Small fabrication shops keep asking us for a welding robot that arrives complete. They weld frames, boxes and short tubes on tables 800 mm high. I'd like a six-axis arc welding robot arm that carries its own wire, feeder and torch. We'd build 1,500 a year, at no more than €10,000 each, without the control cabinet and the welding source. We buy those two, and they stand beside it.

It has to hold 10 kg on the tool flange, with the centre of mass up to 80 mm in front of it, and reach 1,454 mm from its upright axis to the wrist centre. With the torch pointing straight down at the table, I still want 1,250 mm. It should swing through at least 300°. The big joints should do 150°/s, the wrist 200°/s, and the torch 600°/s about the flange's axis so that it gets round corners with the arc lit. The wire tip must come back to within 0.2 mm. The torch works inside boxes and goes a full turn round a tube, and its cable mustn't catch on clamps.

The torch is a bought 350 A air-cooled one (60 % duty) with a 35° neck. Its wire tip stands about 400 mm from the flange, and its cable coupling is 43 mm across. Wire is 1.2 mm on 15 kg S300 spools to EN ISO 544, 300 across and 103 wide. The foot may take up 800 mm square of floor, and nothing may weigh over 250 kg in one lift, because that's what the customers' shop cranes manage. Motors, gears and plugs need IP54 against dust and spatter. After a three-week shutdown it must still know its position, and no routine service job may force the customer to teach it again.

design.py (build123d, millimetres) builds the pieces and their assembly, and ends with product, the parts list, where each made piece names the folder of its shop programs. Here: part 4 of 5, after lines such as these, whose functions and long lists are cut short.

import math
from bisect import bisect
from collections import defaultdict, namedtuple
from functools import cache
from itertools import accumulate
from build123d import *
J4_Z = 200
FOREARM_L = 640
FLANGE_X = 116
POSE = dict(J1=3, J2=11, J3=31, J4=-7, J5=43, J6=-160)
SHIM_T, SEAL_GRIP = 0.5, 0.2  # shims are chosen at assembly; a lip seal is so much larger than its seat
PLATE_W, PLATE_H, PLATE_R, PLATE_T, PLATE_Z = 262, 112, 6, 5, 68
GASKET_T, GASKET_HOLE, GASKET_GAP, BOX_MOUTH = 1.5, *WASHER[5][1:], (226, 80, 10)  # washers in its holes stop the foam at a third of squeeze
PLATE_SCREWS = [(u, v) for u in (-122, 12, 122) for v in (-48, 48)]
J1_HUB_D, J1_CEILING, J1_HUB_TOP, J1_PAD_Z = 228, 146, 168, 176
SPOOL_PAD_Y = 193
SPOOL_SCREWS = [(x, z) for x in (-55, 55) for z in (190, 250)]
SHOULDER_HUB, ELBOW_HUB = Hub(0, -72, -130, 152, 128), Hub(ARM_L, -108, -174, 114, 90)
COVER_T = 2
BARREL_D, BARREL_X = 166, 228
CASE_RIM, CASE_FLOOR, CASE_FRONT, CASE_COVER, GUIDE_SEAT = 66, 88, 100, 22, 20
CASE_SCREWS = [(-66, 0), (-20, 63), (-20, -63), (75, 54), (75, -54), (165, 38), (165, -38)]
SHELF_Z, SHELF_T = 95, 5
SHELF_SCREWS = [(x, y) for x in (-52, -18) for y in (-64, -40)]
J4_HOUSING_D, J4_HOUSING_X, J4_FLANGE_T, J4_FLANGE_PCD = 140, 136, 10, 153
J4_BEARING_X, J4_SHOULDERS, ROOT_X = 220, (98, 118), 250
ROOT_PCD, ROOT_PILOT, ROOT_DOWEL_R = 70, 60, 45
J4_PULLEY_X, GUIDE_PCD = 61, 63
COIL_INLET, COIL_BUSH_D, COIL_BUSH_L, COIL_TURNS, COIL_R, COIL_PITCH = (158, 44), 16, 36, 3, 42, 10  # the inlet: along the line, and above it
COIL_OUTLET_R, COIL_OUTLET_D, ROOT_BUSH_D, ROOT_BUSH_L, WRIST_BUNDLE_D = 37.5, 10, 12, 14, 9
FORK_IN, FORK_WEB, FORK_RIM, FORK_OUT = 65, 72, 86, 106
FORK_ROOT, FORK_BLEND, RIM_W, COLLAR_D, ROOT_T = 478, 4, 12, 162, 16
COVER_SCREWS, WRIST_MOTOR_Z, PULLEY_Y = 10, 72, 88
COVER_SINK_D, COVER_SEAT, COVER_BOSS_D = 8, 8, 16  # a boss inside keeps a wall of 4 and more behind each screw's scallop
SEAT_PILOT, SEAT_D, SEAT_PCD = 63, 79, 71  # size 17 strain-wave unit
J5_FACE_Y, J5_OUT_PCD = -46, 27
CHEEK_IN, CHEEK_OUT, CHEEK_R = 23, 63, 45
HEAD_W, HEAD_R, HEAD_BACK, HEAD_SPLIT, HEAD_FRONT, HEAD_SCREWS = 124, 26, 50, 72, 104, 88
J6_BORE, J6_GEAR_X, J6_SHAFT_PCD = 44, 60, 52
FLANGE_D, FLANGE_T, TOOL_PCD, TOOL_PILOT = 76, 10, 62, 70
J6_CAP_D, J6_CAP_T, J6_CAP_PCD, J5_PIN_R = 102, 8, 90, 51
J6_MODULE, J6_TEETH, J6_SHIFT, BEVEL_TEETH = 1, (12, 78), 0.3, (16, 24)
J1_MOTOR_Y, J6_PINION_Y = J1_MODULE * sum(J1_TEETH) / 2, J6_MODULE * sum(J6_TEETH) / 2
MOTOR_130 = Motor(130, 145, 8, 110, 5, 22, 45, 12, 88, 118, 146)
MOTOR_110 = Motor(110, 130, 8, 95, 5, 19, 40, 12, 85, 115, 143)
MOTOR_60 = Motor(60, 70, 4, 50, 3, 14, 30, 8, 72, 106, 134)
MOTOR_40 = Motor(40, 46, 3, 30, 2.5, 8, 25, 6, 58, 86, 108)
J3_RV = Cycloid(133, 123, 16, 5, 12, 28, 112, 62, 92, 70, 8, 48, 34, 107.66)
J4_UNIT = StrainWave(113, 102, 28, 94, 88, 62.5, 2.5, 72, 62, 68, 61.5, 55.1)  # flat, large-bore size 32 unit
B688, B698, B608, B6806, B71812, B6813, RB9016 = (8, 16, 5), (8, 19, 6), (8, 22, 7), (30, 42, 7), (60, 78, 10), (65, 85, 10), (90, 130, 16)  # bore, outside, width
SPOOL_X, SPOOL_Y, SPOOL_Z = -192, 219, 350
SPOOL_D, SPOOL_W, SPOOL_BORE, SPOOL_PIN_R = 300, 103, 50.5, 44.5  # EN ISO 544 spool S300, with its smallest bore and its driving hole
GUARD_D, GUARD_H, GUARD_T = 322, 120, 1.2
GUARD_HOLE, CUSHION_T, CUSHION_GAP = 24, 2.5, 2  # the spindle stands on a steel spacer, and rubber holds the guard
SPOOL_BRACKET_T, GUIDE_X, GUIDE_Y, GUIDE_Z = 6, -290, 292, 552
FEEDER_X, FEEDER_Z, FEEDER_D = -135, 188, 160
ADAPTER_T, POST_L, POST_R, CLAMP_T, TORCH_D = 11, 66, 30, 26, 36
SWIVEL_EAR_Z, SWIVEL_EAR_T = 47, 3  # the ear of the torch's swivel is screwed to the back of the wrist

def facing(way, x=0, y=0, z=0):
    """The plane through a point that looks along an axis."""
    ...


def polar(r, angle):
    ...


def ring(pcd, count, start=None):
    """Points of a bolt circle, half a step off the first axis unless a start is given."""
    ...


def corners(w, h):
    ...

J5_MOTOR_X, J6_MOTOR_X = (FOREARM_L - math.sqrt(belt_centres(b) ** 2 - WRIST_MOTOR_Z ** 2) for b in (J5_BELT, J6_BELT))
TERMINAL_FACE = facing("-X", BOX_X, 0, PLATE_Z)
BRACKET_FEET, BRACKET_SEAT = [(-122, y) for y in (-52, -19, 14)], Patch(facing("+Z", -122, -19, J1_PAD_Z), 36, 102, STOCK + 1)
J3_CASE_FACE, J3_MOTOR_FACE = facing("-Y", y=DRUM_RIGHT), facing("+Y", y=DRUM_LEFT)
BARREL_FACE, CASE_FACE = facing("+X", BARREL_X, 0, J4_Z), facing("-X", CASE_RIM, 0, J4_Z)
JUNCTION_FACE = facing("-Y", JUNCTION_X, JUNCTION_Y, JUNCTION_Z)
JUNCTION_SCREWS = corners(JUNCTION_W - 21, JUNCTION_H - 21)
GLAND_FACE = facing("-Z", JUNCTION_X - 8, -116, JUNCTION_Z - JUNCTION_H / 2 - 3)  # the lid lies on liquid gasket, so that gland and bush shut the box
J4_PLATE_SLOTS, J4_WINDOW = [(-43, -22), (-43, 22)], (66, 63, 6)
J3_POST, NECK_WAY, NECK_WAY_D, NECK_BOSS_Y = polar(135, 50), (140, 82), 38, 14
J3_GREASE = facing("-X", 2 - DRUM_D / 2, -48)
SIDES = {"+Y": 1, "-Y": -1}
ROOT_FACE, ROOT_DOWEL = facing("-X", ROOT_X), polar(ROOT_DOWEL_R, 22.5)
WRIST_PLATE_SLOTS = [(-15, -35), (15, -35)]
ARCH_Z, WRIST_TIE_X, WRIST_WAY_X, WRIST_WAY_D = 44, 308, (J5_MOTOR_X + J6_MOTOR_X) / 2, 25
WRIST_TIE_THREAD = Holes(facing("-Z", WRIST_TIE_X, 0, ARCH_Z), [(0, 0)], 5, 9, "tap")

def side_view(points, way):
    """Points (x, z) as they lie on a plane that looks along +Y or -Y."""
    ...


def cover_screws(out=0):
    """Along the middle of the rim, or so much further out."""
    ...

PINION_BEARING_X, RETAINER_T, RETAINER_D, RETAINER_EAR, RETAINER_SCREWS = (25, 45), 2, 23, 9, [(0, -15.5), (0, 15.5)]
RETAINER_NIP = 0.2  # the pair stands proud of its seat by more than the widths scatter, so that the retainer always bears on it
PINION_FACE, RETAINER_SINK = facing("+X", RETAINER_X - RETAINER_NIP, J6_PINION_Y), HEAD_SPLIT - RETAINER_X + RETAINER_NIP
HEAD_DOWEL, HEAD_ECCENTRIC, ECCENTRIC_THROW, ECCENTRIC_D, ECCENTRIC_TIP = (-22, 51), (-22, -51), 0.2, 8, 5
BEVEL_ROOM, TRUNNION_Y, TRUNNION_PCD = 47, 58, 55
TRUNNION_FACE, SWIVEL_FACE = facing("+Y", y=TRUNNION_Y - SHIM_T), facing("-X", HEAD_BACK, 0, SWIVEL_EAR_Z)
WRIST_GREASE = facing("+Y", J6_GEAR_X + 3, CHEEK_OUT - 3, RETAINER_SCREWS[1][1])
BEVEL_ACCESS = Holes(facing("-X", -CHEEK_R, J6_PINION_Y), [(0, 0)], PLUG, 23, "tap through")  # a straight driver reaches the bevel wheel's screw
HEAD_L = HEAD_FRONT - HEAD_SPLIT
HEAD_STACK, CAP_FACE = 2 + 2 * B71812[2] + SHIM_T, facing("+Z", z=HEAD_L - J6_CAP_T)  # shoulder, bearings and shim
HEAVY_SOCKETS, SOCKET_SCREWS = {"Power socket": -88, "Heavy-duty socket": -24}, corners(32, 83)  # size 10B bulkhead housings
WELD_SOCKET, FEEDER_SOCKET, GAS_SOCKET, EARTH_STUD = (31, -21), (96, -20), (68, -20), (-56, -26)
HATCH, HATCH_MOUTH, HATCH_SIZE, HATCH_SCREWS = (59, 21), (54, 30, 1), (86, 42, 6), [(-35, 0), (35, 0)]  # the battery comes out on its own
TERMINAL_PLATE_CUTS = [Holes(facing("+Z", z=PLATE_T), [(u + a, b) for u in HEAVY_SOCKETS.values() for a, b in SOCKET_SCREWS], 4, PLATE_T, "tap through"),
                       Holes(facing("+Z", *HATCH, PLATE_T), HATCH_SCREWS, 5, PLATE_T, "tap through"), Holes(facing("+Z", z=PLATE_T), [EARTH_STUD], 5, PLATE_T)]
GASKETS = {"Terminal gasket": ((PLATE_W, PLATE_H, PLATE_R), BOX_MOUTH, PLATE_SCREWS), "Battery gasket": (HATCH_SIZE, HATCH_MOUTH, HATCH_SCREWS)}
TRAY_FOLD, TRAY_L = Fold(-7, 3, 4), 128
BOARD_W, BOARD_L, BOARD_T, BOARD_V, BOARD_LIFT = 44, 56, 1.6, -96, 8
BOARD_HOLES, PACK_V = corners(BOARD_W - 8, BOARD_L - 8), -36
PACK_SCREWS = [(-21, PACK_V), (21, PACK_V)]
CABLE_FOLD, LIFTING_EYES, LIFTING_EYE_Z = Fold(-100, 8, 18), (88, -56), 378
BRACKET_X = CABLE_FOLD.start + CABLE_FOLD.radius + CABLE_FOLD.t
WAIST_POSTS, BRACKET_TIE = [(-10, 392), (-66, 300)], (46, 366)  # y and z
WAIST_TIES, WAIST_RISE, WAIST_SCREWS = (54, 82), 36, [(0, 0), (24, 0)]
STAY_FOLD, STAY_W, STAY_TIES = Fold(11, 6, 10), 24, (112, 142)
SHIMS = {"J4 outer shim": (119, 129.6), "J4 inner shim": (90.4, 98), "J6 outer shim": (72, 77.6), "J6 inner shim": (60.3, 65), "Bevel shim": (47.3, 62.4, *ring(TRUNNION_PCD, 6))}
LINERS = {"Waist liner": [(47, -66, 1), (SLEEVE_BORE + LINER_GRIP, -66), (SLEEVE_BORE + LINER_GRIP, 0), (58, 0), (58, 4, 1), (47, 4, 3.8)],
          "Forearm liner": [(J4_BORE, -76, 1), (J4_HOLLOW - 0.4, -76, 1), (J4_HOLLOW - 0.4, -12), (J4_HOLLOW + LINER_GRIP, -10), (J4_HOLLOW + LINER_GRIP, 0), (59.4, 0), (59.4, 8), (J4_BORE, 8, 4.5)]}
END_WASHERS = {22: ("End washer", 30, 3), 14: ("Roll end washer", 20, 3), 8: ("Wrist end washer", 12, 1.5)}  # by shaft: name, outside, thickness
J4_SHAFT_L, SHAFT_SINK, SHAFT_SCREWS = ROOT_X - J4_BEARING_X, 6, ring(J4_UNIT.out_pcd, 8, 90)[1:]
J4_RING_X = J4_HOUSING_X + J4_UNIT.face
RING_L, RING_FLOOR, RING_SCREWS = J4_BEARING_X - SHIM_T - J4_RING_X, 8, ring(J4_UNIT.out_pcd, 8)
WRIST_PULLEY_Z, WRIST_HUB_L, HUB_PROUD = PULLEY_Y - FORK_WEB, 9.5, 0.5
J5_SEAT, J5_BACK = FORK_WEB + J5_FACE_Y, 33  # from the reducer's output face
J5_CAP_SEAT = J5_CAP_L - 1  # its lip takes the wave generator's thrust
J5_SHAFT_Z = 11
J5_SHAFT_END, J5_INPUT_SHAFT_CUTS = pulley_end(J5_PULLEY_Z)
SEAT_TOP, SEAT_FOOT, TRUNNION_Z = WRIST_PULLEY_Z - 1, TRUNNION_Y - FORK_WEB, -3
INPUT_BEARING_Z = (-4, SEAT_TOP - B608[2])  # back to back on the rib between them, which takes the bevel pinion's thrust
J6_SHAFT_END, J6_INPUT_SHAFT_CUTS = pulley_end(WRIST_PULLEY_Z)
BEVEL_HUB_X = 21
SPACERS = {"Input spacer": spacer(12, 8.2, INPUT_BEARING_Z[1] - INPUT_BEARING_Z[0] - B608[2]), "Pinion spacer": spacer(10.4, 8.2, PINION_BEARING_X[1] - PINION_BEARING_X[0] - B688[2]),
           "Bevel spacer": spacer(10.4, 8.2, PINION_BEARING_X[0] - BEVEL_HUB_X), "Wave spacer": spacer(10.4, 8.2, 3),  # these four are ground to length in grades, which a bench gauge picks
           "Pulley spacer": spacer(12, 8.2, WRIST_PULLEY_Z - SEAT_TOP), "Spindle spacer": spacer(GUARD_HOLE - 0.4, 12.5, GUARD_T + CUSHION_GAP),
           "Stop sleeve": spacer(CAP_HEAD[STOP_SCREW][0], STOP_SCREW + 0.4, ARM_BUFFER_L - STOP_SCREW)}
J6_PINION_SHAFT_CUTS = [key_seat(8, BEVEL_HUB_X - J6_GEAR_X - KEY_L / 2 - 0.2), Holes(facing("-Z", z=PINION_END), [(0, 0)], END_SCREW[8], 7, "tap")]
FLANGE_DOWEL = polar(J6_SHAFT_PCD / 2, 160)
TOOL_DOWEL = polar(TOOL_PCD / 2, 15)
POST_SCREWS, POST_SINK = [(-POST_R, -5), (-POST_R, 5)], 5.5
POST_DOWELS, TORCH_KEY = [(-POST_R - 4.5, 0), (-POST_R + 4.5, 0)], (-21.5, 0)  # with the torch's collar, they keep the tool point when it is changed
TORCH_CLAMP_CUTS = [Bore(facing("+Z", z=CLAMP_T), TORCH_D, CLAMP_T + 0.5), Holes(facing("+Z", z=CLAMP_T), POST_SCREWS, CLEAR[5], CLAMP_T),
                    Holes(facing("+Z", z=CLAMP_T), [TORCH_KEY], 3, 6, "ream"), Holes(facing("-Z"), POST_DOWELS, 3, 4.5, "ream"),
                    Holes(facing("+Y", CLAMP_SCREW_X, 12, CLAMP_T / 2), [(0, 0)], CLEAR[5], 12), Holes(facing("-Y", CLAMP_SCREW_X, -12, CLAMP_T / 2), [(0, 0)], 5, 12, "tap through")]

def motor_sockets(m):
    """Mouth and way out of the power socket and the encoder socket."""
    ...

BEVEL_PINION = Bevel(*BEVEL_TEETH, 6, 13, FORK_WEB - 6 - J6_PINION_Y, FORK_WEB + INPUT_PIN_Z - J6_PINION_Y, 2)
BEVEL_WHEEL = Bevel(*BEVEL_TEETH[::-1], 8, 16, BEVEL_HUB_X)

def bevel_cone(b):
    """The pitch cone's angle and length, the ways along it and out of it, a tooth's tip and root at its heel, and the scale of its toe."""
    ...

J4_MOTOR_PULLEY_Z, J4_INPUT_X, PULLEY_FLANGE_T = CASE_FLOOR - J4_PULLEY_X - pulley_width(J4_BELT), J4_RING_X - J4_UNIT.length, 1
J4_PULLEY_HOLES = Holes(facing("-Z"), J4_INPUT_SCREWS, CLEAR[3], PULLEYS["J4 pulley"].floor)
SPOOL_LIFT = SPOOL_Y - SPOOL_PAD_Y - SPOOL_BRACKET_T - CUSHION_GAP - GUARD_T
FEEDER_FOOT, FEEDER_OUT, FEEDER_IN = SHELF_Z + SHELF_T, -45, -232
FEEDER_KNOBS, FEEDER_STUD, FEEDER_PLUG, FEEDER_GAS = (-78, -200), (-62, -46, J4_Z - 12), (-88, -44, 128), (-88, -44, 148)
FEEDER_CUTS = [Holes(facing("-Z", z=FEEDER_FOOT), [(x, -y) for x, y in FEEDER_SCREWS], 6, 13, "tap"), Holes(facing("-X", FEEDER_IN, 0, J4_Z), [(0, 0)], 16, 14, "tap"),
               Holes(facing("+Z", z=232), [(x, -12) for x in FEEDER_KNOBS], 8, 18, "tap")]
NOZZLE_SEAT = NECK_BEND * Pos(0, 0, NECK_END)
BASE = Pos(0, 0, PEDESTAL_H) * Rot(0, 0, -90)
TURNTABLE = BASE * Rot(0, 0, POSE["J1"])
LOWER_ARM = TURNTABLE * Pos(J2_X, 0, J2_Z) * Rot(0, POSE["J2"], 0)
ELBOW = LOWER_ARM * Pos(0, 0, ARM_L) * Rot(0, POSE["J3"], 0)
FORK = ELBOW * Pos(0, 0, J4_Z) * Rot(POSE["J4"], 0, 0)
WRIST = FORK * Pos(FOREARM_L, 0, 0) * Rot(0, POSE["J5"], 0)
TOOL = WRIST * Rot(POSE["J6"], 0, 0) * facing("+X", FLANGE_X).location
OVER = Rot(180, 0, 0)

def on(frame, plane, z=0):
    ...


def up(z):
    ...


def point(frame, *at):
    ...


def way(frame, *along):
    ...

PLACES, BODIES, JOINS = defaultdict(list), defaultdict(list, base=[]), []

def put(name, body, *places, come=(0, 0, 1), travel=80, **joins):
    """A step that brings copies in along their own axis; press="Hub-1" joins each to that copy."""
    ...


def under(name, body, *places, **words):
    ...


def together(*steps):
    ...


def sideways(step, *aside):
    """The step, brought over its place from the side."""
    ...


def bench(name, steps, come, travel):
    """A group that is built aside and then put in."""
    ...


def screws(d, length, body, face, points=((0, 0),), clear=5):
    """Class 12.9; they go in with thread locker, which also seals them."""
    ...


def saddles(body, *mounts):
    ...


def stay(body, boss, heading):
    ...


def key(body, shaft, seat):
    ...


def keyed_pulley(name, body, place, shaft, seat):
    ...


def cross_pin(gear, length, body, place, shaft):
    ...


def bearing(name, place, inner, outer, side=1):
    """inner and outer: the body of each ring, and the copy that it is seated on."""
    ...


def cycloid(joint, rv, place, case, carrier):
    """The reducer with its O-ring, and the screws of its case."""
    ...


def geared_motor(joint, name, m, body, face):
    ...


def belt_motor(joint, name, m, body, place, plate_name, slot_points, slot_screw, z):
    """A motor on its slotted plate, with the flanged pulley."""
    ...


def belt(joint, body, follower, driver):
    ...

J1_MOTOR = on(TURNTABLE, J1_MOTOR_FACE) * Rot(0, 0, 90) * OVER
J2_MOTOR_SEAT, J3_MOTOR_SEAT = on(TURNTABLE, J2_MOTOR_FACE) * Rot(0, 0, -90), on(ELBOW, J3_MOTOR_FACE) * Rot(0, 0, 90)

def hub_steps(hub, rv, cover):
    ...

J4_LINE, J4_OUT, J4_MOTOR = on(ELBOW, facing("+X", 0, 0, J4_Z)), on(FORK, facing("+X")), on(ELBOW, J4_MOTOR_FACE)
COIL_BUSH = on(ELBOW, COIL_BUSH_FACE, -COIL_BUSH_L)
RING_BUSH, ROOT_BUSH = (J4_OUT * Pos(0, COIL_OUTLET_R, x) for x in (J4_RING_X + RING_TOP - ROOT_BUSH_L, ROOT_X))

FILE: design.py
WAIST_STAYS = [on(TURNTABLE, facing("+X", BRACKET_X, *post)) * Rot(0, 0, -90) for post in WAIST_POSTS]
NECK_BUSHES = [on(ELBOW, facing(side, NECK_WAY[0], y, NECK_WAY[1])) for side, y in (("-Y", -62), ("+Y", NECK_BOSS_Y - 8))]


def elbow_steps():
    face = on(ELBOW, J3_CASE_FACE)
    elbow = [put("Elbow housing", "elbow", ELBOW), *cycloid("J3", J3_RV, face * up(J3_RV.seat) * OVER, "elbow", "lower arm"),
             put("Grease nipple", "elbow", on(ELBOW, J3_GREASE)), *geared_motor("J3", "Elbow", MOTOR_110, "elbow", J3_MOTOR_SEAT)]
    return [*bench("elbow", elbow, way(face, 0, 0, -1), 100), *hub_steps(ELBOW_HUB, J3_RV, "Elbow cover"), *stay("elbow", face * Pos(*J3_POST), 50),
            put("Cable gland", "elbow", on(ELBOW, GLAND_FACE)), *(put("Neck bush", "elbow", bush, travel=30, press="Elbow housing-1") for bush in NECK_BUSHES)]


def roll_steps():
    back, front, rim, wheel = J4_LINE * up(J4_HOUSING_X), J4_LINE * up(BARREL_X + J4_FLANGE_T), on(ELBOW, CASE_FACE), J4_LINE * up(J4_PULLEY_X)
    unit, shaft, drive_ring = J4_OUT * up(J4_HOUSING_X), J4_OUT * up(J4_BEARING_X), J4_OUT * up(J4_RING_X)
    reducer = together(under("J4 reducer case", "elbow", back), under("J4 reducer output", "forearm", unit), under("J4 wave generator", "J4 input", back))
    cartridge = [put("J4 bearing housing", "elbow", back), reducer, screws(4, 40, "elbow", back * up(-J4_UNIT.flange) * OVER, ring(J4_UNIT.pcd, 12))]
    spindle = [put("J4 shaft", "forearm", shaft), bearing("RB9016", J4_LINE * up(J4_BEARING_X), ["forearm", "J4 shaft-1"], ["elbow", "J4 bearing housing-1"], -1),
               put("Dowel 6x14", "forearm", J4_OUT * Pos(*ROOT_DOWEL, ROOT_X - 8), press="J4 shaft-1")]
    output = [put("Coil bush", "elbow", COIL_BUSH, travel=60, press="Elbow housing-1"),
              put("J4 drive ring", "forearm", drive_ring, travel=110), screws(5, 16, "forearm", drive_ring * up(RING_FLOOR), RING_SCREWS, 80),
              put("Root bush", "forearm", RING_BUSH, travel=40, press="J4 drive ring-1"), put("J4 inner shim", "forearm", shaft * up(-SHIM_T)),
              *bench("J4 shaft", spindle, way(J4_LINE), 80), screws(5, 35, "forearm", shaft * up(J4_SHAFT_L - SHAFT_SINK), SHAFT_SCREWS, 15)]
    return [*bench("J4 cartridge", cartridge, way(J4_LINE), 220), *output, put("J4 outer shim", "elbow", J4_LINE * up(J4_BEARING_X + RB9016[2])),
            put("J4 seal cover", "elbow", front), screws(5, 25, "elbow", front * up(4), ring(J4_FLANGE_PCD, 8)),
            under("Seal 105x125x8", "elbow", front * up(10) * OVER, press="J4 seal cover-1"),
            under("J4 pulley", "J4 input", wheel), screws(3, 20, "J4 input", wheel * OVER, J4_PULLEY_HOLES.points),
            *belt_motor("J4", "Roll", MOTOR_60, "elbow", J4_MOTOR, "J4 motor plate", J4_PLATE_SLOTS, 5, J4_MOTOR_PULLEY_Z), belt("J4", "elbow", wheel, J4_MOTOR),
            put("Belt cover", "elbow", rim), screws(4, 25, "elbow", rim * up(CASE_COVER - 5), CASE_SCREWS), put("Guide tube", "elbow", rim * up(GUIDE_SEAT), travel=150),
            screws(3, 8, "elbow", rim * up(GUIDE_SEAT + 4), ring(GUIDE_PCD, 4)),
            put("Cable bracket", "turntable", TURNTABLE * up(J1_PAD_Z) * Rot(0, 0, -90), travel=300), screws(10, 25, "turntable", TURNTABLE * up(J1_PAD_Z + CABLE_FOLD.t), BRACKET_FEET),
            put("Waist stay", "turntable", *WAIST_STAYS, come=(-1, 0, 0), travel=200), *(screws(8, 16, "turntable", foot * up(STAY_FOLD.t), WAIST_SCREWS) for foot in WAIST_STAYS)]


J5_UNIT, J6_SEAT = on(FORK, facing("-Y", FOREARM_L, J5_FACE_Y)), on(WRIST, facing("+Y", y=FORK_WEB))
J5_MOTOR, J6_MOTOR = on(FORK, facing("-Y", J5_MOTOR_X, -FORK_WEB, WRIST_MOTOR_Z)), on(FORK, facing("+Y", J6_MOTOR_X, FORK_WEB, WRIST_MOTOR_Z)) * Rot(0, 0, 180)
J6_RATIO, BEVEL_RATIO = J6_TEETH[1] / J6_TEETH[0], BEVEL_TEETH[1] / BEVEL_TEETH[0]
PINION_TURN = (180 / J6_TEETH[0] - J6_RATIO * POSE["J6"]) % (360 / J6_TEETH[0])
J6_LINE, J6_PINION = on(WRIST, facing("+X")), on(WRIST, facing("+X", 0, J6_PINION_Y)) * Rot(0, 0, PINION_TURN)
J6_INPUT = J6_SEAT * Rot(0, 0, 180 / BEVEL_TEETH[0] - BEVEL_RATIO * PINION_TURN)


def bend_steps():
    root, wheel = J4_OUT * up(ROOT_X), J5_UNIT * up(PULLEY_Y + J5_FACE_Y)
    shaft = [put("J5 input shaft", "J5 input", J5_UNIT * up(J5_SHAFT_Z)), under("J5 wave generator", "J5 input", J5_UNIT, press="J5 input shaft-1"), under("Wave spacer", "J5 input", J5_UNIT * up(J5_SHAFT_Z + B688[2])),
             bearing("688", J5_UNIT * up(J5_SHAFT_Z), ["J5 input", "J5 input shaft-1"], ["wrist", "J5 reducer output-1"], -1),
             bearing("688", J5_UNIT * up(J5_BACK + J5_CAP_SEAT - B688[2]), ["J5 input", "J5 input shaft-1"], ["forearm", "J5 input cap-1"])]
    reducer = [together(put("J5 reducer case", "forearm", J5_UNIT), put("J5 reducer output", "wrist", on(WRIST, facing("-Y", y=J5_FACE_Y)))),
               *bench("J5 input", shaft, way(J5_UNIT), 50), put("J5 input cap", "forearm", J5_UNIT * up(J5_BACK))]
    housing = [put("Wrist housing", "wrist", WRIST), put("Dowel 4x10", "wrist", J6_LINE * Pos(*HEAD_DOWEL, HEAD_SPLIT - 6), press="Wrist housing-1")]
    return [put("Forearm", "forearm", FORK, come=(1, 0, 0)), screws(6, 30, "forearm", root * up(ROOT_T), ring(ROOT_PCD, 8)),
            put("Forearm liner", "forearm", root * up(ROOT_T), travel=450, press="Forearm-1"), *saddles("forearm", on(FORK, WRIST_TIE_THREAD.plane)),
            under("Forearm bush", "forearm", FORK * Pos(WRIST_WAY_X, 0, ARCH_Z), travel=20, press="Forearm-1"), put("Root bush", "forearm", ROOT_BUSH, travel=20, press="Forearm-1"),
            *bench("wrist housing", housing, way(WRIST, 1, 0, 0), 150), *bench("J5 reducer", reducer, way(J5_UNIT), 80), screws(4, 18, "forearm", J5_UNIT * up(J5_BACK + 4), ring(SEAT_PCD, 6)),
            screws(5, 16, "wrist", on(WRIST, facing("+Y", y=J5_FACE_Y + 10)), ring(J5_OUT_PCD, 6)), put("End cap", "wrist", on(WRIST, facing("+Y", y=CHEEK_IN + 2)), press="Wrist housing-1"),
            put("Wave spacer", "J5 input", wheel * up(-3)), *keyed_pulley("J5 pulley", "J5 input", wheel, J5_UNIT * up(J5_SHAFT_Z), J5_INPUT_SHAFT_CUTS[0]),
            *belt_motor("J5", "Wrist", MOTOR_40, "forearm", J5_MOTOR, "Wrist motor plate", WRIST_PLATE_SLOTS, 4, WRIST_PULLEY_Z), belt("J5", "forearm", wheel, J5_MOTOR)]


def twist_steps():
    cap, apex = on(FORK, facing("+Y", FOREARM_L, FORK_WEB)), J6_INPUT * up(J6_PINION_Y - FORK_WEB)
    head, wheel, (near, far) = J6_LINE * up(HEAD_SPLIT), J6_INPUT * up(WRIST_PULLEY_Z), PINION_BEARING_X
    rings = ["J6 pinion", "J6 pinion shaft-1"], ["wrist", "Wrist housing-1"]
    pinion = [put("J6 pinion shaft", "J6 pinion", J6_PINION * up(J6_GEAR_X)), *(bearing("698", J6_PINION * up(far + z), *rings, -1) for z in (B698[2], 0)), under("Pinion spacer", "J6 pinion", J6_PINION * up(near + B688[2])),
              bearing("688", J6_PINION * up(near), *rings, -1), under("Bevel spacer", "J6 pinion", J6_PINION * up(BEVEL_HUB_X)), key("J6 pinion", J6_PINION * up(J6_GEAR_X), J6_PINION_SHAFT_CUTS[0])]
    *_, root, small = bevel_cone(BEVEL_WHEEL)
    retainer, nose = on(WRIST, PINION_FACE, RETAINER_NIP), J6_PINION * up(root.Z * small) * OVER
    rings, (low, high) = (["J6 input", "J6 input shaft-1"], ["wrist", "J6 input seat-1"]), INPUT_BEARING_Z
    seat = [put("J6 input seat", "wrist", J6_SEAT), bearing("6806", J6_SEAT * up(TRUNNION_Z), ["wrist", "J6 input seat-1"], ["forearm", "J5 bearing cap-1"]),
            bearing("608", J6_SEAT * up(low), *rings, -1), put("Input spacer", "J6 input", J6_SEAT * up(low + B608[2])), bearing("608", J6_SEAT * up(high), *rings)]
    shaft = [put("J6 input shaft", "J6 input", J6_INPUT), under("Bevel pinion", "J6 input", apex), cross_pin(BEVEL_PINION, 12, "J6 input", apex, "J6 input shaft-1")]
    seat += bench("J6 input shaft", shaft, way(J6_INPUT, 0, 0, -1), 60)
    # The output shaft stands on the press's table; a sleeve on the inner rings presses the head with its bearings on
    pair = [put("Wrist head", "wrist", head), *(bearing("71812", head * up(2 + z), ["flange", "J6 output shaft-1"], ["wrist", "Wrist head-1"]) for z in (0, B71812[2]))]
    output = [put("J6 output shaft", "flange", TOOL * up(J6_GEAR_X - FLANGE_X)), put("Dowel 3x10", "flange", TOOL * Pos(*FLANGE_DOWEL, -FLANGE_T - 5), press="J6 output shaft-1"),
              *bench("wrist head", pair, way(J6_LINE), 80)]
    flange = [put("Tool flange", "flange", TOOL), put("Dowel 4x10", "flange", TOOL * Pos(*TOOL_DOWEL, -6), press="Tool flange-1")]
    return [*bench("J6 pinion", pinion, way(J6_LINE), 90), put("Pinion retainer", "wrist", retainer), screws(3, 8, "wrist", retainer * up(RETAINER_T), RETAINER_SCREWS, 20),
            sideways(under("Bevel wheel", "J6 pinion", J6_PINION, travel=16), *way(WRIST, 0, 80, 0)), put("Wrist end washer", "J6 pinion", nose), screws(3, 8, "J6 pinion", nose * up(END_WASHERS[8][2]), clear=60),
            put("Pipe plug", "wrist", on(WRIST, BEVEL_ACCESS.plane, -1)),
            put("Bevel shim", "wrist", on(WRIST, TRUNNION_FACE)), *bench("J6 input", seat, way(J6_SEAT), 80), screws(3, 12, "wrist", J6_SEAT * up(SEAT_FOOT + 4), ring(TRUNNION_PCD, 6), 40),
            put("J5 bearing cap", "forearm", cap), screws(4, 12, "forearm", cap * up(6), ring(SEAT_PCD, 6)),
            put("Seal 50x62x7", "wrist", J6_LINE * up(J6_GEAR_X - 8), press="Wrist housing-1"), put("Eccentric pin", "wrist", head * Pos(*HEAD_ECCENTRIC)),
            *bench("J6 output", output, way(J6_LINE), 80), screws(5, 35, "wrist", head * up(HEAD_L - 6), corners(HEAD_SCREWS, HEAD_SCREWS)),
            put("J6 outer shim", "wrist", head * up(HEAD_STACK - SHIM_T)), put("J6 inner shim", "flange", head * up(HEAD_STACK - SHIM_T)),
            put("J6 bearing cap", "wrist", on(head, CAP_FACE)), screws(4, 12, "wrist", head * up(HEAD_L - 4), ring(J6_CAP_PCD, 6, 0)), under("Seal 65x78x6", "wrist", head * up(HEAD_L) * OVER, press="J6 bearing cap-1"),
            *bench("tool flange", flange, way(TOOL), 80), screws(3, 12, "flange", TOOL * up(-4), ring(J6_SHAFT_PCD, 6, 0)),
            put("Grease plug", "wrist", on(WRIST, WRIST_GREASE)), put("Pulley spacer", "J6 input", J6_SEAT * up(SEAT_TOP)), *keyed_pulley("J6 pulley", "J6 input", wheel, J6_INPUT, J6_INPUT_SHAFT_CUTS[0]),
            *belt_motor("J6", "Wrist", MOTOR_40, "forearm", J6_MOTOR, "Wrist motor plate", WRIST_PLATE_SLOTS, 4, WRIST_PULLEY_Z), belt("J6", "forearm", wheel, J6_MOTOR)]


PANEL = on(BASE, TERMINAL_FACE, GASKET_GAP + PLATE_T) * Rot(0, 0, 180)
DRAWER = PANEL * Pos(*HATCH, GASKET_GAP)
TRAY = DRAWER * Pos(0, HATCH_MOUTH[1] / 2 - 1) * Rot(90, 0, 0)
BOARD = TRAY * Pos(0, BOARD_V, BOARD_LIFT) * Rot(0, 0, 180)


def gasket(name, cover):
    """Under a cover, with a washer held in each of its holes."""
    return [under(name, "base", cover * up(-GASKET_T), travel=180), under("Washer M5", "base", *(cover * Pos(*p, -GASKET_GAP) for p in GASKETS[name][2]), travel=10)]


def cover_steps():
    earth = PANEL * Pos(*EARTH_STUD) * OVER
    panel = [put("Terminal plate", "base", PANEL * up(-PLATE_T)), under("Earth stud", "base", earth, press="Terminal plate-1"), put("Earth nut", "base", earth * up(PLATE_T + 1)),
             *(put(name, "base", PANEL * Pos(u, 0)) for name, u in HEAVY_SOCKETS.items()), screws(4, 8, "base", PANEL * up(3), TERMINAL_PLATE_CUTS[0].points)]
    for name, at in (("Welding", WELD_SOCKET), ("Feeder", FEEDER_SOCKET), ("Gas", GAS_SOCKET)):
        panel += [put(f"{name} socket", "base", PANEL * Pos(*at)), put(f"{name} socket nut", "base", PANEL * Pos(*at, -PLATE_T) * OVER)]
    drawer = [put("Battery tray", "base", TRAY), put("Battery cover", "base", DRAWER, weld="Battery tray-1"),  # spot welds
              under("Standoff", "base", *(BOARD * Pos(*p, -BOARD_LIFT) for p in BOARD_HOLES), press="Battery tray-1"), *gasket("Battery gasket", DRAWER), put("Battery board", "base", BOARD),
              screws(3, 6, "base", BOARD * up(BOARD_T), BOARD_HOLES), put("Battery pack", "base", TRAY * Pos(0, PACK_V, TRAY_FOLD.t)), screws(3, 6, "base", TRAY * up(TRAY_FOLD.t + 3), PACK_SCREWS)]
    steps = [*bench("terminal plate", panel + gasket("Terminal gasket", PANEL * up(-PLATE_T)), way(PANEL), 60), screws(5, 16, "base", PANEL, PLATE_SCREWS),
             *bench("battery", drawer, way(PANEL), 160), screws(5, 8, "base", DRAWER * up(COVER_T), HATCH_SCREWS),
             put("Junction cover", "elbow", on(ELBOW, JUNCTION_FACE)), screws(4, 10, "elbow", on(ELBOW, JUNCTION_FACE, COVER_T), JUNCTION_SCREWS)]
    for name, (side, sign) in zip(("Left cover", "Right cover"), SIDES.items()):  # on liquid gasket
        steps += [put(name, "forearm", FORK * Pos(FOREARM_L, sign * FORK_RIM, 0), come=(0, sign, 0)), screws(4, 16, "forearm", on(FORK, facing(side, y=sign * (FORK_RIM + COVER_SEAT))), side_view(cover_screws(), side))]
    return steps


SPOOL_PLATE = TURNTABLE * Plane((0, SPOOL_PAD_Y, 0), x_dir=(-1, 0, 0), z_dir=(0, 1, 0)).location
SPINDLE = SPOOL_PLATE * Pos(-SPOOL_X, SPOOL_Z, SPOOL_BRACKET_T + CUSHION_GAP + GUARD_T)
GUIDE, INLET = TURNTABLE * Pos(GUIDE_X, GUIDE_Y, GUIDE_Z), on(ELBOW, facing("-X", FEEDER_IN, 0, J4_Z))

def welding_steps():
    clamp = TOOL * up(ADAPTER_T + POST_L)
    post = [put("Torch post", "flange", TOOL * Pos(-POST_R, 0, ADAPTER_T)), under("Dowel 3x10", "flange", *(TOOL * Pos(*p, ADAPTER_T - 4) for p in POST_DOWELS), press="Torch post-1"),
            put("Dowel 3x10", "flange", *(clamp * Pos(*p, -6) for p in POST_DOWELS), press="Torch post-1")]
    holder = [*post, under("Adapter flange", "flange", TOOL), screws(5, 16, "flange", TOOL * up(POST_SINK) * OVER, POST_SCREWS)]
    jaws = [put("Torch clamp", "flange", clamp, clamp="Collision mount-1"), put("Dowel 3x10", "flange", clamp * Pos(*TORCH_KEY, CLAMP_T - 6), press="Torch clamp-1")]
    return [put("Spool bracket", "turntable", SPOOL_PLATE), screws(8, 20, "turntable", SPOOL_PLATE * up(SPOOL_BRACKET_T), SPOOL_SCREWS),
            *(put(name, "turntable", SPINDLE * up(-GUARD_T - CUSHION_GAP)) for name in ("Spindle spacer", "Guard washer")), put("Spool guard", "turntable", SPINDLE * up(-GUARD_T)),
            together(put("Spool spindle", "turntable", SPINDLE, travel=130), put("Spool hub", "spool", SPINDLE)), screws(12, 25, "turntable", SPOOL_PLATE * Pos(-SPOOL_X, SPOOL_Z) * OVER),
            together(put("Spool", "spool", SPINDLE * up(SPOOL_LIFT), travel=130), put("Wire coil", "spool", SPINDLE * up(SPOOL_LIFT))), put("Spool nut", "spool", SPINDLE * up(SPOOL_LIFT + SPOOL_W)),
            put("Conduit sleeve", "turntable", GUIDE), put("Conduit nut", "turntable", GUIDE * up(-SPOOL_BRACKET_T) * OVER, travel=15),
            under("Feeder bracket", "elbow", ELBOW * up(FEEDER_FOOT) * Rot(0, 180, 0), travel=30), screws(8, 20, "elbow", ELBOW * up(FEEDER_FOOT), SHELF_SCREWS),
            together(put("Wire feeder", "elbow", ELBOW), put("Pressure knob", "elbow", *(ELBOW * Pos(x, -12, 232) for x in FEEDER_KNOBS))),
            screws(6, 16, "elbow", on(ELBOW, FEEDER_CUTS[0].plane, SHELF_T), FEEDER_CUTS[0].points), put("Inlet sleeve", "elbow", INLET),
            *bench("torch holder", holder, way(TOOL), 40), screws(4, 16, "flange", TOOL * up(ADAPTER_T), ring(TOOL_PCD, 6)),
            *bench("torch", [together(*(put(name, "flange", TOOL) for name in ("Collision mount", "Torch neck")), put("Gas nozzle", "flange", TOOL * NOZZLE_SEAT)), *bench("torch clamp", jaws, way(TOOL, 0, 0, -1), 80),
                             screws(5, 20, "flange", on(clamp, TORCH_CLAMP_CUTS[-2].plane)), under("Torch cable end", "flange", TOOL)], way(TOOL), 150),
            screws(5, 35, "flange", clamp * up(CLAMP_T), POST_SCREWS),
            under("Torch swivel", "wrist", J6_LINE * up(FLANGE_X), travel=180), screws(4, 12, "wrist", on(WRIST, SWIVEL_FACE, SWIVEL_EAR_T))]


# ======== Wiring ========
# Supply rails, all but the battery's from the control cabinet or the welding source through the terminal plate:
#   three-phase 220 V from six servo drives, power socket: 7.5 A (J1, J2), 5 A (J3), 2.8 A (J4), 1.1 A (J5, J6), and three times that for seconds,
#     on contacts of 40 A (J1, J2), 16 A (J3, J4) and 10 A (J5, J6); 600 V single cores, which bear the twist, in a closed, spatter-proof sleeve
#   24 V from the drives' brake relays, heavy-duty socket: 0.9 A (J1, J2), 0.6 A (J3), 0.3 A (J4 to J6); the stop buttons cut the drives and drop the brakes
#   5 V, 0.15 A and an RS-485 pair from each drive's encoder input, heavy-duty socket; each cable's screen runs on a pin from the encoder to its drive's earth
#   3.6 V from the battery pack through the battery board to each encoder's turn counter, as the third pair under that screen
#   24 V from the welding source, feeder socket: feed motor 3.5 A, gas valve 0.3 A; the collision switch returns here to the cabinet's stop input
#   welding current, 350 A at 60 % duty, welding socket: four 16 mm2 cores, crimped into one lug at each end, to the feeder's clamp, and on through the torch cable
AXIS_MOTORS = {"J1": ("Main", 1, MOTOR_130, J1_MOTOR, 7.5, 0.9), "J2": ("Main", 2, MOTOR_130, J2_MOTOR_SEAT * OVER, 7.5, 0.9), "J3": ("Elbow", 1, MOTOR_110, J3_MOTOR_SEAT * OVER, 5, 0.6),
               "J4": ("Roll", 1, MOTOR_60, J4_MOTOR, 2.8, 0.3), "J5": ("Wrist", 1, MOTOR_40, J5_MOTOR, 1.1, 0.3), "J6": ("Wrist", 2, MOTOR_40, J6_MOTOR, 1.1, 0.3)}


def end(copy, by, frame, at, out, **words):
    return {"on": copy, "by": by, "at": point(frame, *at), "out": way(frame, *out), **words}


def breakout(frame, at, along, **words):
    return {"at": point(frame, *at), "along": way(frame, *Vector(along).normalized()), **words}


def tie(copy, frame, at, along):
    return {"tie": copy, **breakout(frame, at, along)}


def on_saddle(number, slot, height):
    return tie(f"Cable saddle-{number}", PLACES["Cable saddle"][number - 1], (slot, 0, height), (1, 0, 0))


def on_stay(number, place, side):
    return tie(f"Cable stay-{number}", PLACES["Cable stay"][number - 1], (0, STAY_FOLD.start + STAY_FOLD.radius + STAY_FOLD.t / 2 + side, STAY_TIES[place]), (1, 0, 0))


def on_waist(number, place, side):
    return tie(f"Waist stay-{number}", WAIST_STAYS[number - 1], (-WAIST_RISE, STAY_FOLD.start + STAY_FOLD.radius - side, WAIST_TIES[place]), (-1, 0, 0))


def in_bush(copy, place, z):
    return {"by": copy, **breakout(place, (0, 0, z), (0, 0, 1))}


def sleeved(*via, cover="grey sleeve"):
    return {"via": list(via), "cover": cover}


POWER_PINS = {"J1": (1, 2, 3, 23), "J5": (4, 5, 6, 7), "J2": (8, 9, 10, 24), "J6": (11, 12, 13, 14), "J3": (15, 16, 17, 18), "J4": (19, 20, 21, 22)}
ENCODER_CORES = [("5V", "red", 0.15), ("0V", "black", 0.15), ("SD+", "blue", 0.02), ("SD-", "violet", 0.02), ("SCREEN", "green", 0), ("VBAT", "brown", 0.0001), ("GND", "white", 0.0001)]
WRIST_AXES, JUNCTION_PLUGS = ("J5", "J6"), {"M": ("Micro-Fit 2x6", (206, -131, 206)), "E": ("Micro-Fit 2x7", (206, -106, 206))}


def motor_plugs(joint):
    name, number, m, frame, *_ = AXIS_MOTORS[joint]
    plugs = ("Micro-Fit 2x3", "JST PHD 2x4") if joint in WRIST_AXES else ("M23 6" if m.size > 100 else "M17 6", "M12 8")  # sealed, where the motor stands in the open
    return {joint + kind: end(f"{name} motor {part}-{number}", plug, frame, *socket, row=way(frame, *((0, 1, 0) if m is MOTOR_40 else (1, 0, 0))), keyed="by length and axis label")
            for kind, part, plug, socket in zip("ME", ("encoder" if m is MOTOR_40 else "brake", "encoder"), plugs, motor_sockets(m))}


def motor_leads(joint):
    """Net, wire and current of the phases, the earth and the brake pair."""
    *_, m, _, amps, brake = AXIS_MOTORS[joint]
    size = 1.5 if m.size > 100 else 0.5
    leads = [("U", size, "red", amps), ("V", size, "white", amps), ("W", size, "black", amps), ("PE", size, "green-yellow", 0), ("BRK+", 0.5, "orange", brake), ("BRK-", 0.5, "grey", brake)]
    return [(net_of(joint, net), f"{area} mm2 PTFE 600 V {colour}", load) for net, area, colour, load in leads]


def net_of(joint, net):
    return net if net in ("PE", "VBAT", "GND") else f"{joint}_{net}"


def pins(plug, count, block=0):
    return [f"{plug}.{count * block + pin + 1}" for pin in range(count)]


def strung(leads, starts, ends):
    return [[net, a, b, wire, load] for (net, wire, load), a, b in zip(leads, starts, ends)]


def encoder_cable(joint, start, first_block, finish, last_block=0):
    """Three twisted pairs, and the drain wire of their screen."""
    count = len(ENCODER_CORES)
    cores = [[net_of(joint, net), str(count * first_block + pin), str(count * last_block + pin), colour, load] for pin, (net, colour, load) in enumerate(ENCODER_CORES, 1)]
    return {"kind": "6x0.14 screened robot cable, thin-wall ETFE", "d": 3.8, "from": start, "to": finish, "cores": cores}


def junction_plugs(side, harness=None):
    """One half of the plug pairs in the elbow's junction box."""
    return {"wrist" + kind: end("Elbow housing-1", plug, ELBOW, at, (0, 0, side), row=way(ELBOW, 1, 0, 0), fitted_in_place=True, **({"mates": f"{harness}.wrist{kind}"} if harness else {}))
            for kind, (plug, at) in JUNCTION_PLUGS.items()}


def arm_harness():
    ends = {name: end("Terminal plate-1", f"heavy-duty {poles}", PANEL, (u, 0, -16), (0, 0, -1), drawn=f"{socket}-1", keyed="coding pins", row=way(PANEL, 0, 1, 0))
            for name, poles, (socket, u) in zip(("power", "signal"), (25, 42), HEAVY_SOCKETS.items())}
    ends |= {"backup": {"board": "Battery board-1", "ref": "J3"}, "jackets": {"by": "strip", **breakout(BASE, (-258, 22, 74), (0.7, 0.1, -0.7))}, **junction_plugs(-1),
             "earth": end("Earth stud-1", "ring M5", PANEL, (*EARTH_STUD, -PLATE_T), (0, 1, 0), row=way(PANEL, 0, 0, -1))}
    wires, cables = [["PE", "power.25", "earth.1", "2.5 mm2 PTFE green-yellow", 0]], []
    for k, joint in enumerate(AXIS_MOTORS):
        stem, block = ("wrist", WRIST_AXES.index(joint)) if joint in WRIST_AXES else (joint, 0)
        signal, tails = pins("signal", 7, k), [(net_of(joint, net), f"AWG26 PTFE {colour}", load) for net, colour, load in ENCODER_CORES]
        ends |= {} if joint in WRIST_AXES else motor_plugs(joint)
        wires += strung(motor_leads(joint), [f"power.{pin}" for pin in POWER_PINS[joint]] + signal[5:], pins(stem + "M", 6, block))
        wires += strung(tails, signal[:5] + pins("backup", 2, k), pins("jackets", 7, k))
        cables.append(encoder_cable(joint, "jackets", k, stem + "E", block))
    holds = {"box": breakout(BASE, (-230, 35, 42), (1, -0.6, -0.45)), "deck": on_saddle(1, 8, 18.5), "waist": on_waist(1, 1, 9.5), "hip": on_waist(2, 1, 8),
             "bracket": tie("Cable bracket-1", TURNTABLE, (BRACKET_X + 6.5, *BRACKET_TIE), (0, 0, -1)), "bowl": breakout(TURNTABLE, (-25, 75, 335), (0.85, 0.5, 0.1), body="turntable"),
             "shoulder": on_stay(1, 0, -11), "arm foot": on_saddle(3, 8, 17), "arm head": on_saddle(4, -8, 17), "elbow": on_stay(2, 0, -11),
             "neck": breakout(ELBOW, (146, -150, 100), (0.4, 0.9, -0.2), body="elbow"), "motors": breakout(ELBOW, (152, 56, 82), (0.55, 0.85, 0), body="elbow"), "gland": in_bush("Cable gland-1", on(ELBOW, GLAND_FACE), 17),
             **{f"bush {k}": in_bush(f"Neck bush-{k}", bush, 7) for k, bush in enumerate(NECK_BUSHES, 1)}}
    # Slack in the connector box lets the terminal plate come off by 45 and the battery drawer out by 100.
    # Both bundles stand straight and free along J1 for 400 mm, so that its turn twists them 420 degrees a metre: the encoder cables bear 530, the welding cores 450.
    runs = [["power", 175, point(BASE, -280, 90, 95), "box"], ["signal", 135, point(BASE, -290, 40, 104), "jackets"], ["earth", 165, point(BASE, -305, 60, 100), "box"],
            ["backup", 165, point(BASE, -280, -15, 68), "jackets"], ["jackets", 45, "box"], sleeved("box", 36, "deck"),
            sleeved("deck", 608, point(BASE, -50, 14, 20), point(BASE, -12, 13, 29), point(BASE, 0, 12, 70), point(BASE, 5, 11, 125), point(BASE, 9, 8, 180), point(BASE, 10, 5, 290), "waist"),
            sleeved("waist", 190, point(TURNTABLE, -15, 35, 466), point(TURNTABLE, -58, 46, 425), "bracket", cover="sleeve"), sleeved("bracket", 71, "bowl", cover="sleeve"),
            sleeved("bowl", 320, point(TURNTABLE, 120, 85, 348), point(TURNTABLE, 182, 90, 312), "J1M", cover="sleeve"), ["bowl", 270, point(TURNTABLE, 100, 130, 352), point(TURNTABLE, 148, 118, 332), "J1E"],
            sleeved("bowl", 145, "J2M", cover="sleeve"), ["bowl", 175, "J2E"],
            sleeved("waist", 185, point(TURNTABLE, 8, -27, 459), point(TURNTABLE, 8, -56, 420), "hip"), sleeved("hip", 175, point(TURNTABLE, 14, -95, 285), "shoulder"), sleeved("shoulder", 298, point(LOWER_ARM, 0, -165, -20), "arm foot"),
            sleeved("arm foot", 397, point(LOWER_ARM, 0, -138, 230), point(LOWER_ARM, 0, -145, 380), "arm head"), sleeved("arm head", 261, point(ELBOW, 0, -192, 0), "elbow"),
            sleeved("elbow", 100, "neck"), sleeved("neck", 88, "bush 1"), sleeved("bush 1", 84, "bush 2"), sleeved("bush 2", 46, "motors", cover="sleeve"),
            *(sleeved("motors", length, plug, cover="sleeve") for plug, length in (("J3M", 105), ("J3E", 125), ("J4M", 95), ("J4E", 115))),
            sleeved("neck", 55, "gland"), ["gland", 95, "wristM"], ["gland", 90, "wristE"]]
    return {"name": "Arm", "after": "Cable bracket-1", "ends": ends, "holds": holds, "runs": runs, "wires": wires, "cables": cables}


def wrist_harness():
    """From the junction box round J4's drive ring, greased, to the forearm; it is wound on the ring as that goes in, and its plugs go on after."""
    ends, wires, cables = junction_plugs(1, "Arm"), [], []
    for k, joint in enumerate(WRIST_AXES):
        ends |= {name: {**plug, "fitted_in_place": True} for name, plug in motor_plugs(joint).items()}
        wires += strung(motor_leads(joint), pins("wristM", 6, k), pins(joint + "M", 6))
        cables.append(encoder_cable(joint, "wristE", k, joint + "E"))
    holds = {"plugs": breakout(COIL_BUSH, (0, 0, COIL_BUSH_L + 8), (0, 0, -1), body="elbow"), "inlet": in_bush("Coil bush-1", COIL_BUSH, 5), "outlet": in_bush("Root bush-1", RING_BUSH, 7),
             "forearm": on_saddle(7, 8, 14.5), "wrist": breakout(FORK, (WRIST_WAY_X, 0, 58), (0, 0, 1), body="forearm")}
    coil = [point(J4_LINE, *polar(COIL_R, 90 - angle), COIL_INLET[0] + COIL_PITCH * angle / 360) for angle in range(0, 360 * COIL_TURNS - 30, 30)]
    coil += [point(J4_OUT, *polar(COIL_OUTLET_R, angle), J4_BEARING_X - back) for angle, back in ((110, 26), (90, 18))]
    runs = [["wristM", 85, "plugs"], ["wristE", 70, "plugs"], sleeved("plugs", 39, "inlet"), sleeved("inlet", 870, *coil, "outlet"), sleeved("outlet", 103, point(ROOT_BUSH, 0, 0, ROOT_BUSH_L), "forearm"),
            sleeved("forearm", 100, point(FORK, 360, 0, 21), point(FORK, WRIST_WAY_X, 0, ARCH_Z), "wrist"),
            *(["wrist", length, point(FORK, WRIST_WAY_X, 45 * side, 78), joint + kind] for joint, side in zip(WRIST_AXES, (1, -1)) for kind, length in (("M", 90), ("E", 125)))]
    for late in (*ends.values(), holds["forearm"]):
        late["after"] = "J6 belt-1"
    return {"name": "Wrist", "after": "Root bush-1", "ends": ends, "holds": holds, "runs": runs, "wires": wires, "cables": cables}


def welding_harness():
    inward = lambda copy, by, at, **words: end(copy, by, PANEL, (*at, -14), (0, 0, -1), **words)
    ends = {"current": end("Welding socket-1", "ring M10", PANEL, (*WELD_SOCKET, -14), (0.5, 0.1, -0.85), row=way(PANEL, 0, 0, -1), amps=400, mm2=70),
            "control": inward("Feeder socket-1", "solder", FEEDER_SOCKET, pitch=2.5, row=way(PANEL, 1, 0, 0)),
            "gas": inward("Gas socket-1", "fitting", GAS_SOCKET), "clamp": end("Wire feeder-1", "ring M10", ELBOW, FEEDER_STUD, (1, 0, 0), row=way(ELBOW, 0, -1, 0), amps=400, mm2=70),
            "feeder": end("Wire feeder-1", "M17 7", ELBOW, FEEDER_PLUG, (1, 0, 0)), "valve": end("Wire feeder-1", "fitting", ELBOW, FEEDER_GAS, (1, 0, 0))}
    leads = [("FEED+", "red", 3.5), ("FEED-", "black", 3.5), ("VALVE+", "orange", 0.3), ("VALVE-", "grey", 0.3), ("SHOCK1", "blue", 0.02), ("SHOCK2", "white", 0.02)]
    wires = [["WELD+", "current.1", "clamp.1", "16 mm2 silicone black", 68] for _ in range(4)]
    wires += [[net, f"control.{pin}", f"feeder.{pin}", f"0.75 mm2 PTFE {colour}", load] for pin, (net, colour, load) in enumerate(leads, 1)]
    holds = {"box": breakout(BASE, (-229, -39, 41), (1, 0.9, -0.25)), "deck": on_saddle(2, 8, 20.5), "waist": on_waist(1, 0, 11.5), "hip": on_waist(2, 0, 11.5), "shoulder": on_stay(1, 1, -14.5),
             "arm foot": on_saddle(5, 8, 20.5), "arm head": on_saddle(6, -8, 20.5), "elbow": on_stay(2, 1, 14.5), "feed": breakout(ELBOW, (35, -95, 168), (-0.6, 0.8, 0), body="elbow")}
    lead = [("box", 36, "deck"), ("deck", 592, point(BASE, -60, -14, 20), point(BASE, -20, -12, 29), point(BASE, -3, -11, 70), point(BASE, -5, -10, 125), point(BASE, -8, -8, 180), point(BASE, -14, -4, 290), "waist"),
            ("waist", 185, point(TURNTABLE, -20, -29, 459), point(TURNTABLE, -20, -58, 420), "hip"), ("hip", 235, point(TURNTABLE, -14, -100, 275), point(TURNTABLE, 25, -168, 272), "shoulder"),
            ("shoulder", 510, point(LOWER_ARM, 20, -200, 0), "arm foot"), ("arm foot", 182, "arm head"), ("arm head", 338, point(ELBOW, -15, -225, 0), "elbow"),
            ("elbow", 170, point(ELBOW, 75, -175, 165), "feed"), ("feed", 105, "feeder"), ("feed", 250, point(ELBOW, 20, -100, 240), point(ELBOW, -15, -80, 230), "valve")]
    runs = [["current", 150, point(BASE, -275, -70, 52), "box"], ["control", 175, point(BASE, -270, -98, 85), "box"], ["gas", 160, point(BASE, -275, -98, 28), "box"],
            *(sleeved(*via, cover="sleeve") for via in lead), ["feed", 107, "clamp"]]
    hose = {"kind": "heat-proof hose, PA12, 6 mm", "d": 6, "from": "gas", "to": "valve"}  # good for 100 C; the lead runs at up to 85 C, and its ties are heat-stabilised
    return {"name": "Welding", "after": "@torch", "ends": ends, "holds": holds, "runs": runs, "wires": wires, "cables": [hose]}


def harnesses():
    battery = {"name": "Battery", "after": "Battery pack-1", "runs": [["pack", 27, "board"]],
               "ends": {"pack": end("Battery pack-1", "lead", TRAY, (0, PACK_V - 26, TRAY_FOLD.t + 14), (0, -0.5, 0.87), row=way(TRAY, 1, 0, 0)), "board": {"board": "Battery board-1", "ref": "J1"}},
               "wires": [["BAT1", "pack.1", "board.1", "AWG24 red", 0.001], ["GND", "pack.2", "board.2", "AWG24 black", 0.001]]}
    feed = {"name": "Feed motor", "after": "Wire feeder-1", "runs": [["motor", 345, point(ELBOW, -100, 118, 108), point(ELBOW, -42, 85, 165), point(ELBOW, -45, 35, 250), "plate"]],
            "ends": {"motor": end("Wire feeder-1", "lead", ELBOW, (FEEDER_X - 40, 102, FEEDER_Z - 40), (0.4, 0.7, -0.6)), "plate": end("Wire feeder-1", "mould", ELBOW, (-60, 6, 232), (0, 0, 1))},
            "cables": [{"kind": "2x0.75 cable", "d": 6, "from": "motor", "to": "plate", "cores": [["FEED+", "1", "1", "red", 3.5], ["FEED-", "2", "2", "black", 3.5]]}]}
    # Copper ropes and the switch pair lie round the gas tube, in which the wire runs through a steel spiral liner that pulls out at the feeder.
    torch = {"name": "Torch", "after": "Torch swivel-1",
             "runs": [sleeved("feeder", 746, point(FORK, ROOT_X, 0, 0), point(FORK, FOREARM_L - 20, 0, -5), "torch", cover="sleeve")],
             "ends": {"feeder": end("Wire feeder-1", "mould", ELBOW, (FEEDER_OUT + 30, 0, J4_Z), (1, 0, 0)), "torch": end("Torch swivel-1", "mould", TOOL, (0, 0, -30), (0, 0, -1))},
             "wires": [["WELD+", "feeder.1", "torch.1", "6 mm2 silicone black", 30] for _ in range(9)] + [[f"SHOCK{k}", f"feeder.{k + 1}", f"torch.{k + 1}", "0.5 mm2 PTFE white", 0.02] for k in (1, 2)],
             "cables": [{"kind": "PTFE gas hose with steel spiral wire liner", "d": 6.4, "from": "feeder", "to": "torch"}]}
    return [battery, arm_harness(), wrist_harness(), welding_harness(), feed, torch]


# ======== Pieces ========
BLUE, BLACK = "#1878d0 paint", "black paint"
IRON, ALLOY, STEEL, SHEET, BAR, SHAFT, GEAR = "ductile iron", "aluminium A356", "mild steel S235", "steel DC01", "aluminium 6061-T6", "steel C45", "alloy steel 42CrMo4"
MADE = {
    (STEEL, BLACK): ["Floor plate", "Column", "Gusset", "Top plate"],
    ("structural steel S355", BLACK): ["Cable bracket", "Cable stay", "Waist stay", "Stop blade", "Spool bracket", "Feeder bracket"],
    (IRON, BLUE): ["Base", "Turntable", "Lower arm"],
    (ALLOY, BLUE): ["Elbow housing", "Belt cover", "Forearm", "Left cover", "Right cover", "Wrist housing", "Wrist head"],
    (STEEL, BLUE): ["Terminal plate"],
    (SHEET, BLUE): ["Battery cover", "Battery tray", "Shoulder cover", "Elbow cover", "Junction cover"],
    ("spring steel", "steel"): [*SHIMS],
    (STEEL, "zinc steel"): ["J4 motor plate", "Wrist motor plate", "Pinion retainer"],
    (SHAFT, BLUE): ["J4 bearing housing"],
    (SHAFT, "steel"): ["Cable sleeve", "End washer", "Roll end washer", "Wrist end washer", "J4 shaft", "J4 drive ring", "J5 input shaft", "J6 input shaft", *SPACERS],
    ("stainless steel 303", "stainless steel"): ["Tool flange", "Eccentric pin"],
    (GEAR, "steel"): ["J1 pinion", "J6 pinion shaft", "J6 output shaft"],
    (BAR, BLUE): ["J4 seal cover", "J6 bearing cap"],
    (BAR, "aluminium"): ["Guide tube", "J5 input cap", "J5 bearing cap", "J6 input seat", "Adapter flange", "Torch post", "Torch clamp"],
    ("foam", "black rubber"): [*GASKETS],  # closed-cell EPDM
    ("PA6", "black plastic"): [*LINERS],
    ("PC", "clear"): ["Spool guard"],
    ("FR4", "green plastic"): ["Battery board"]}
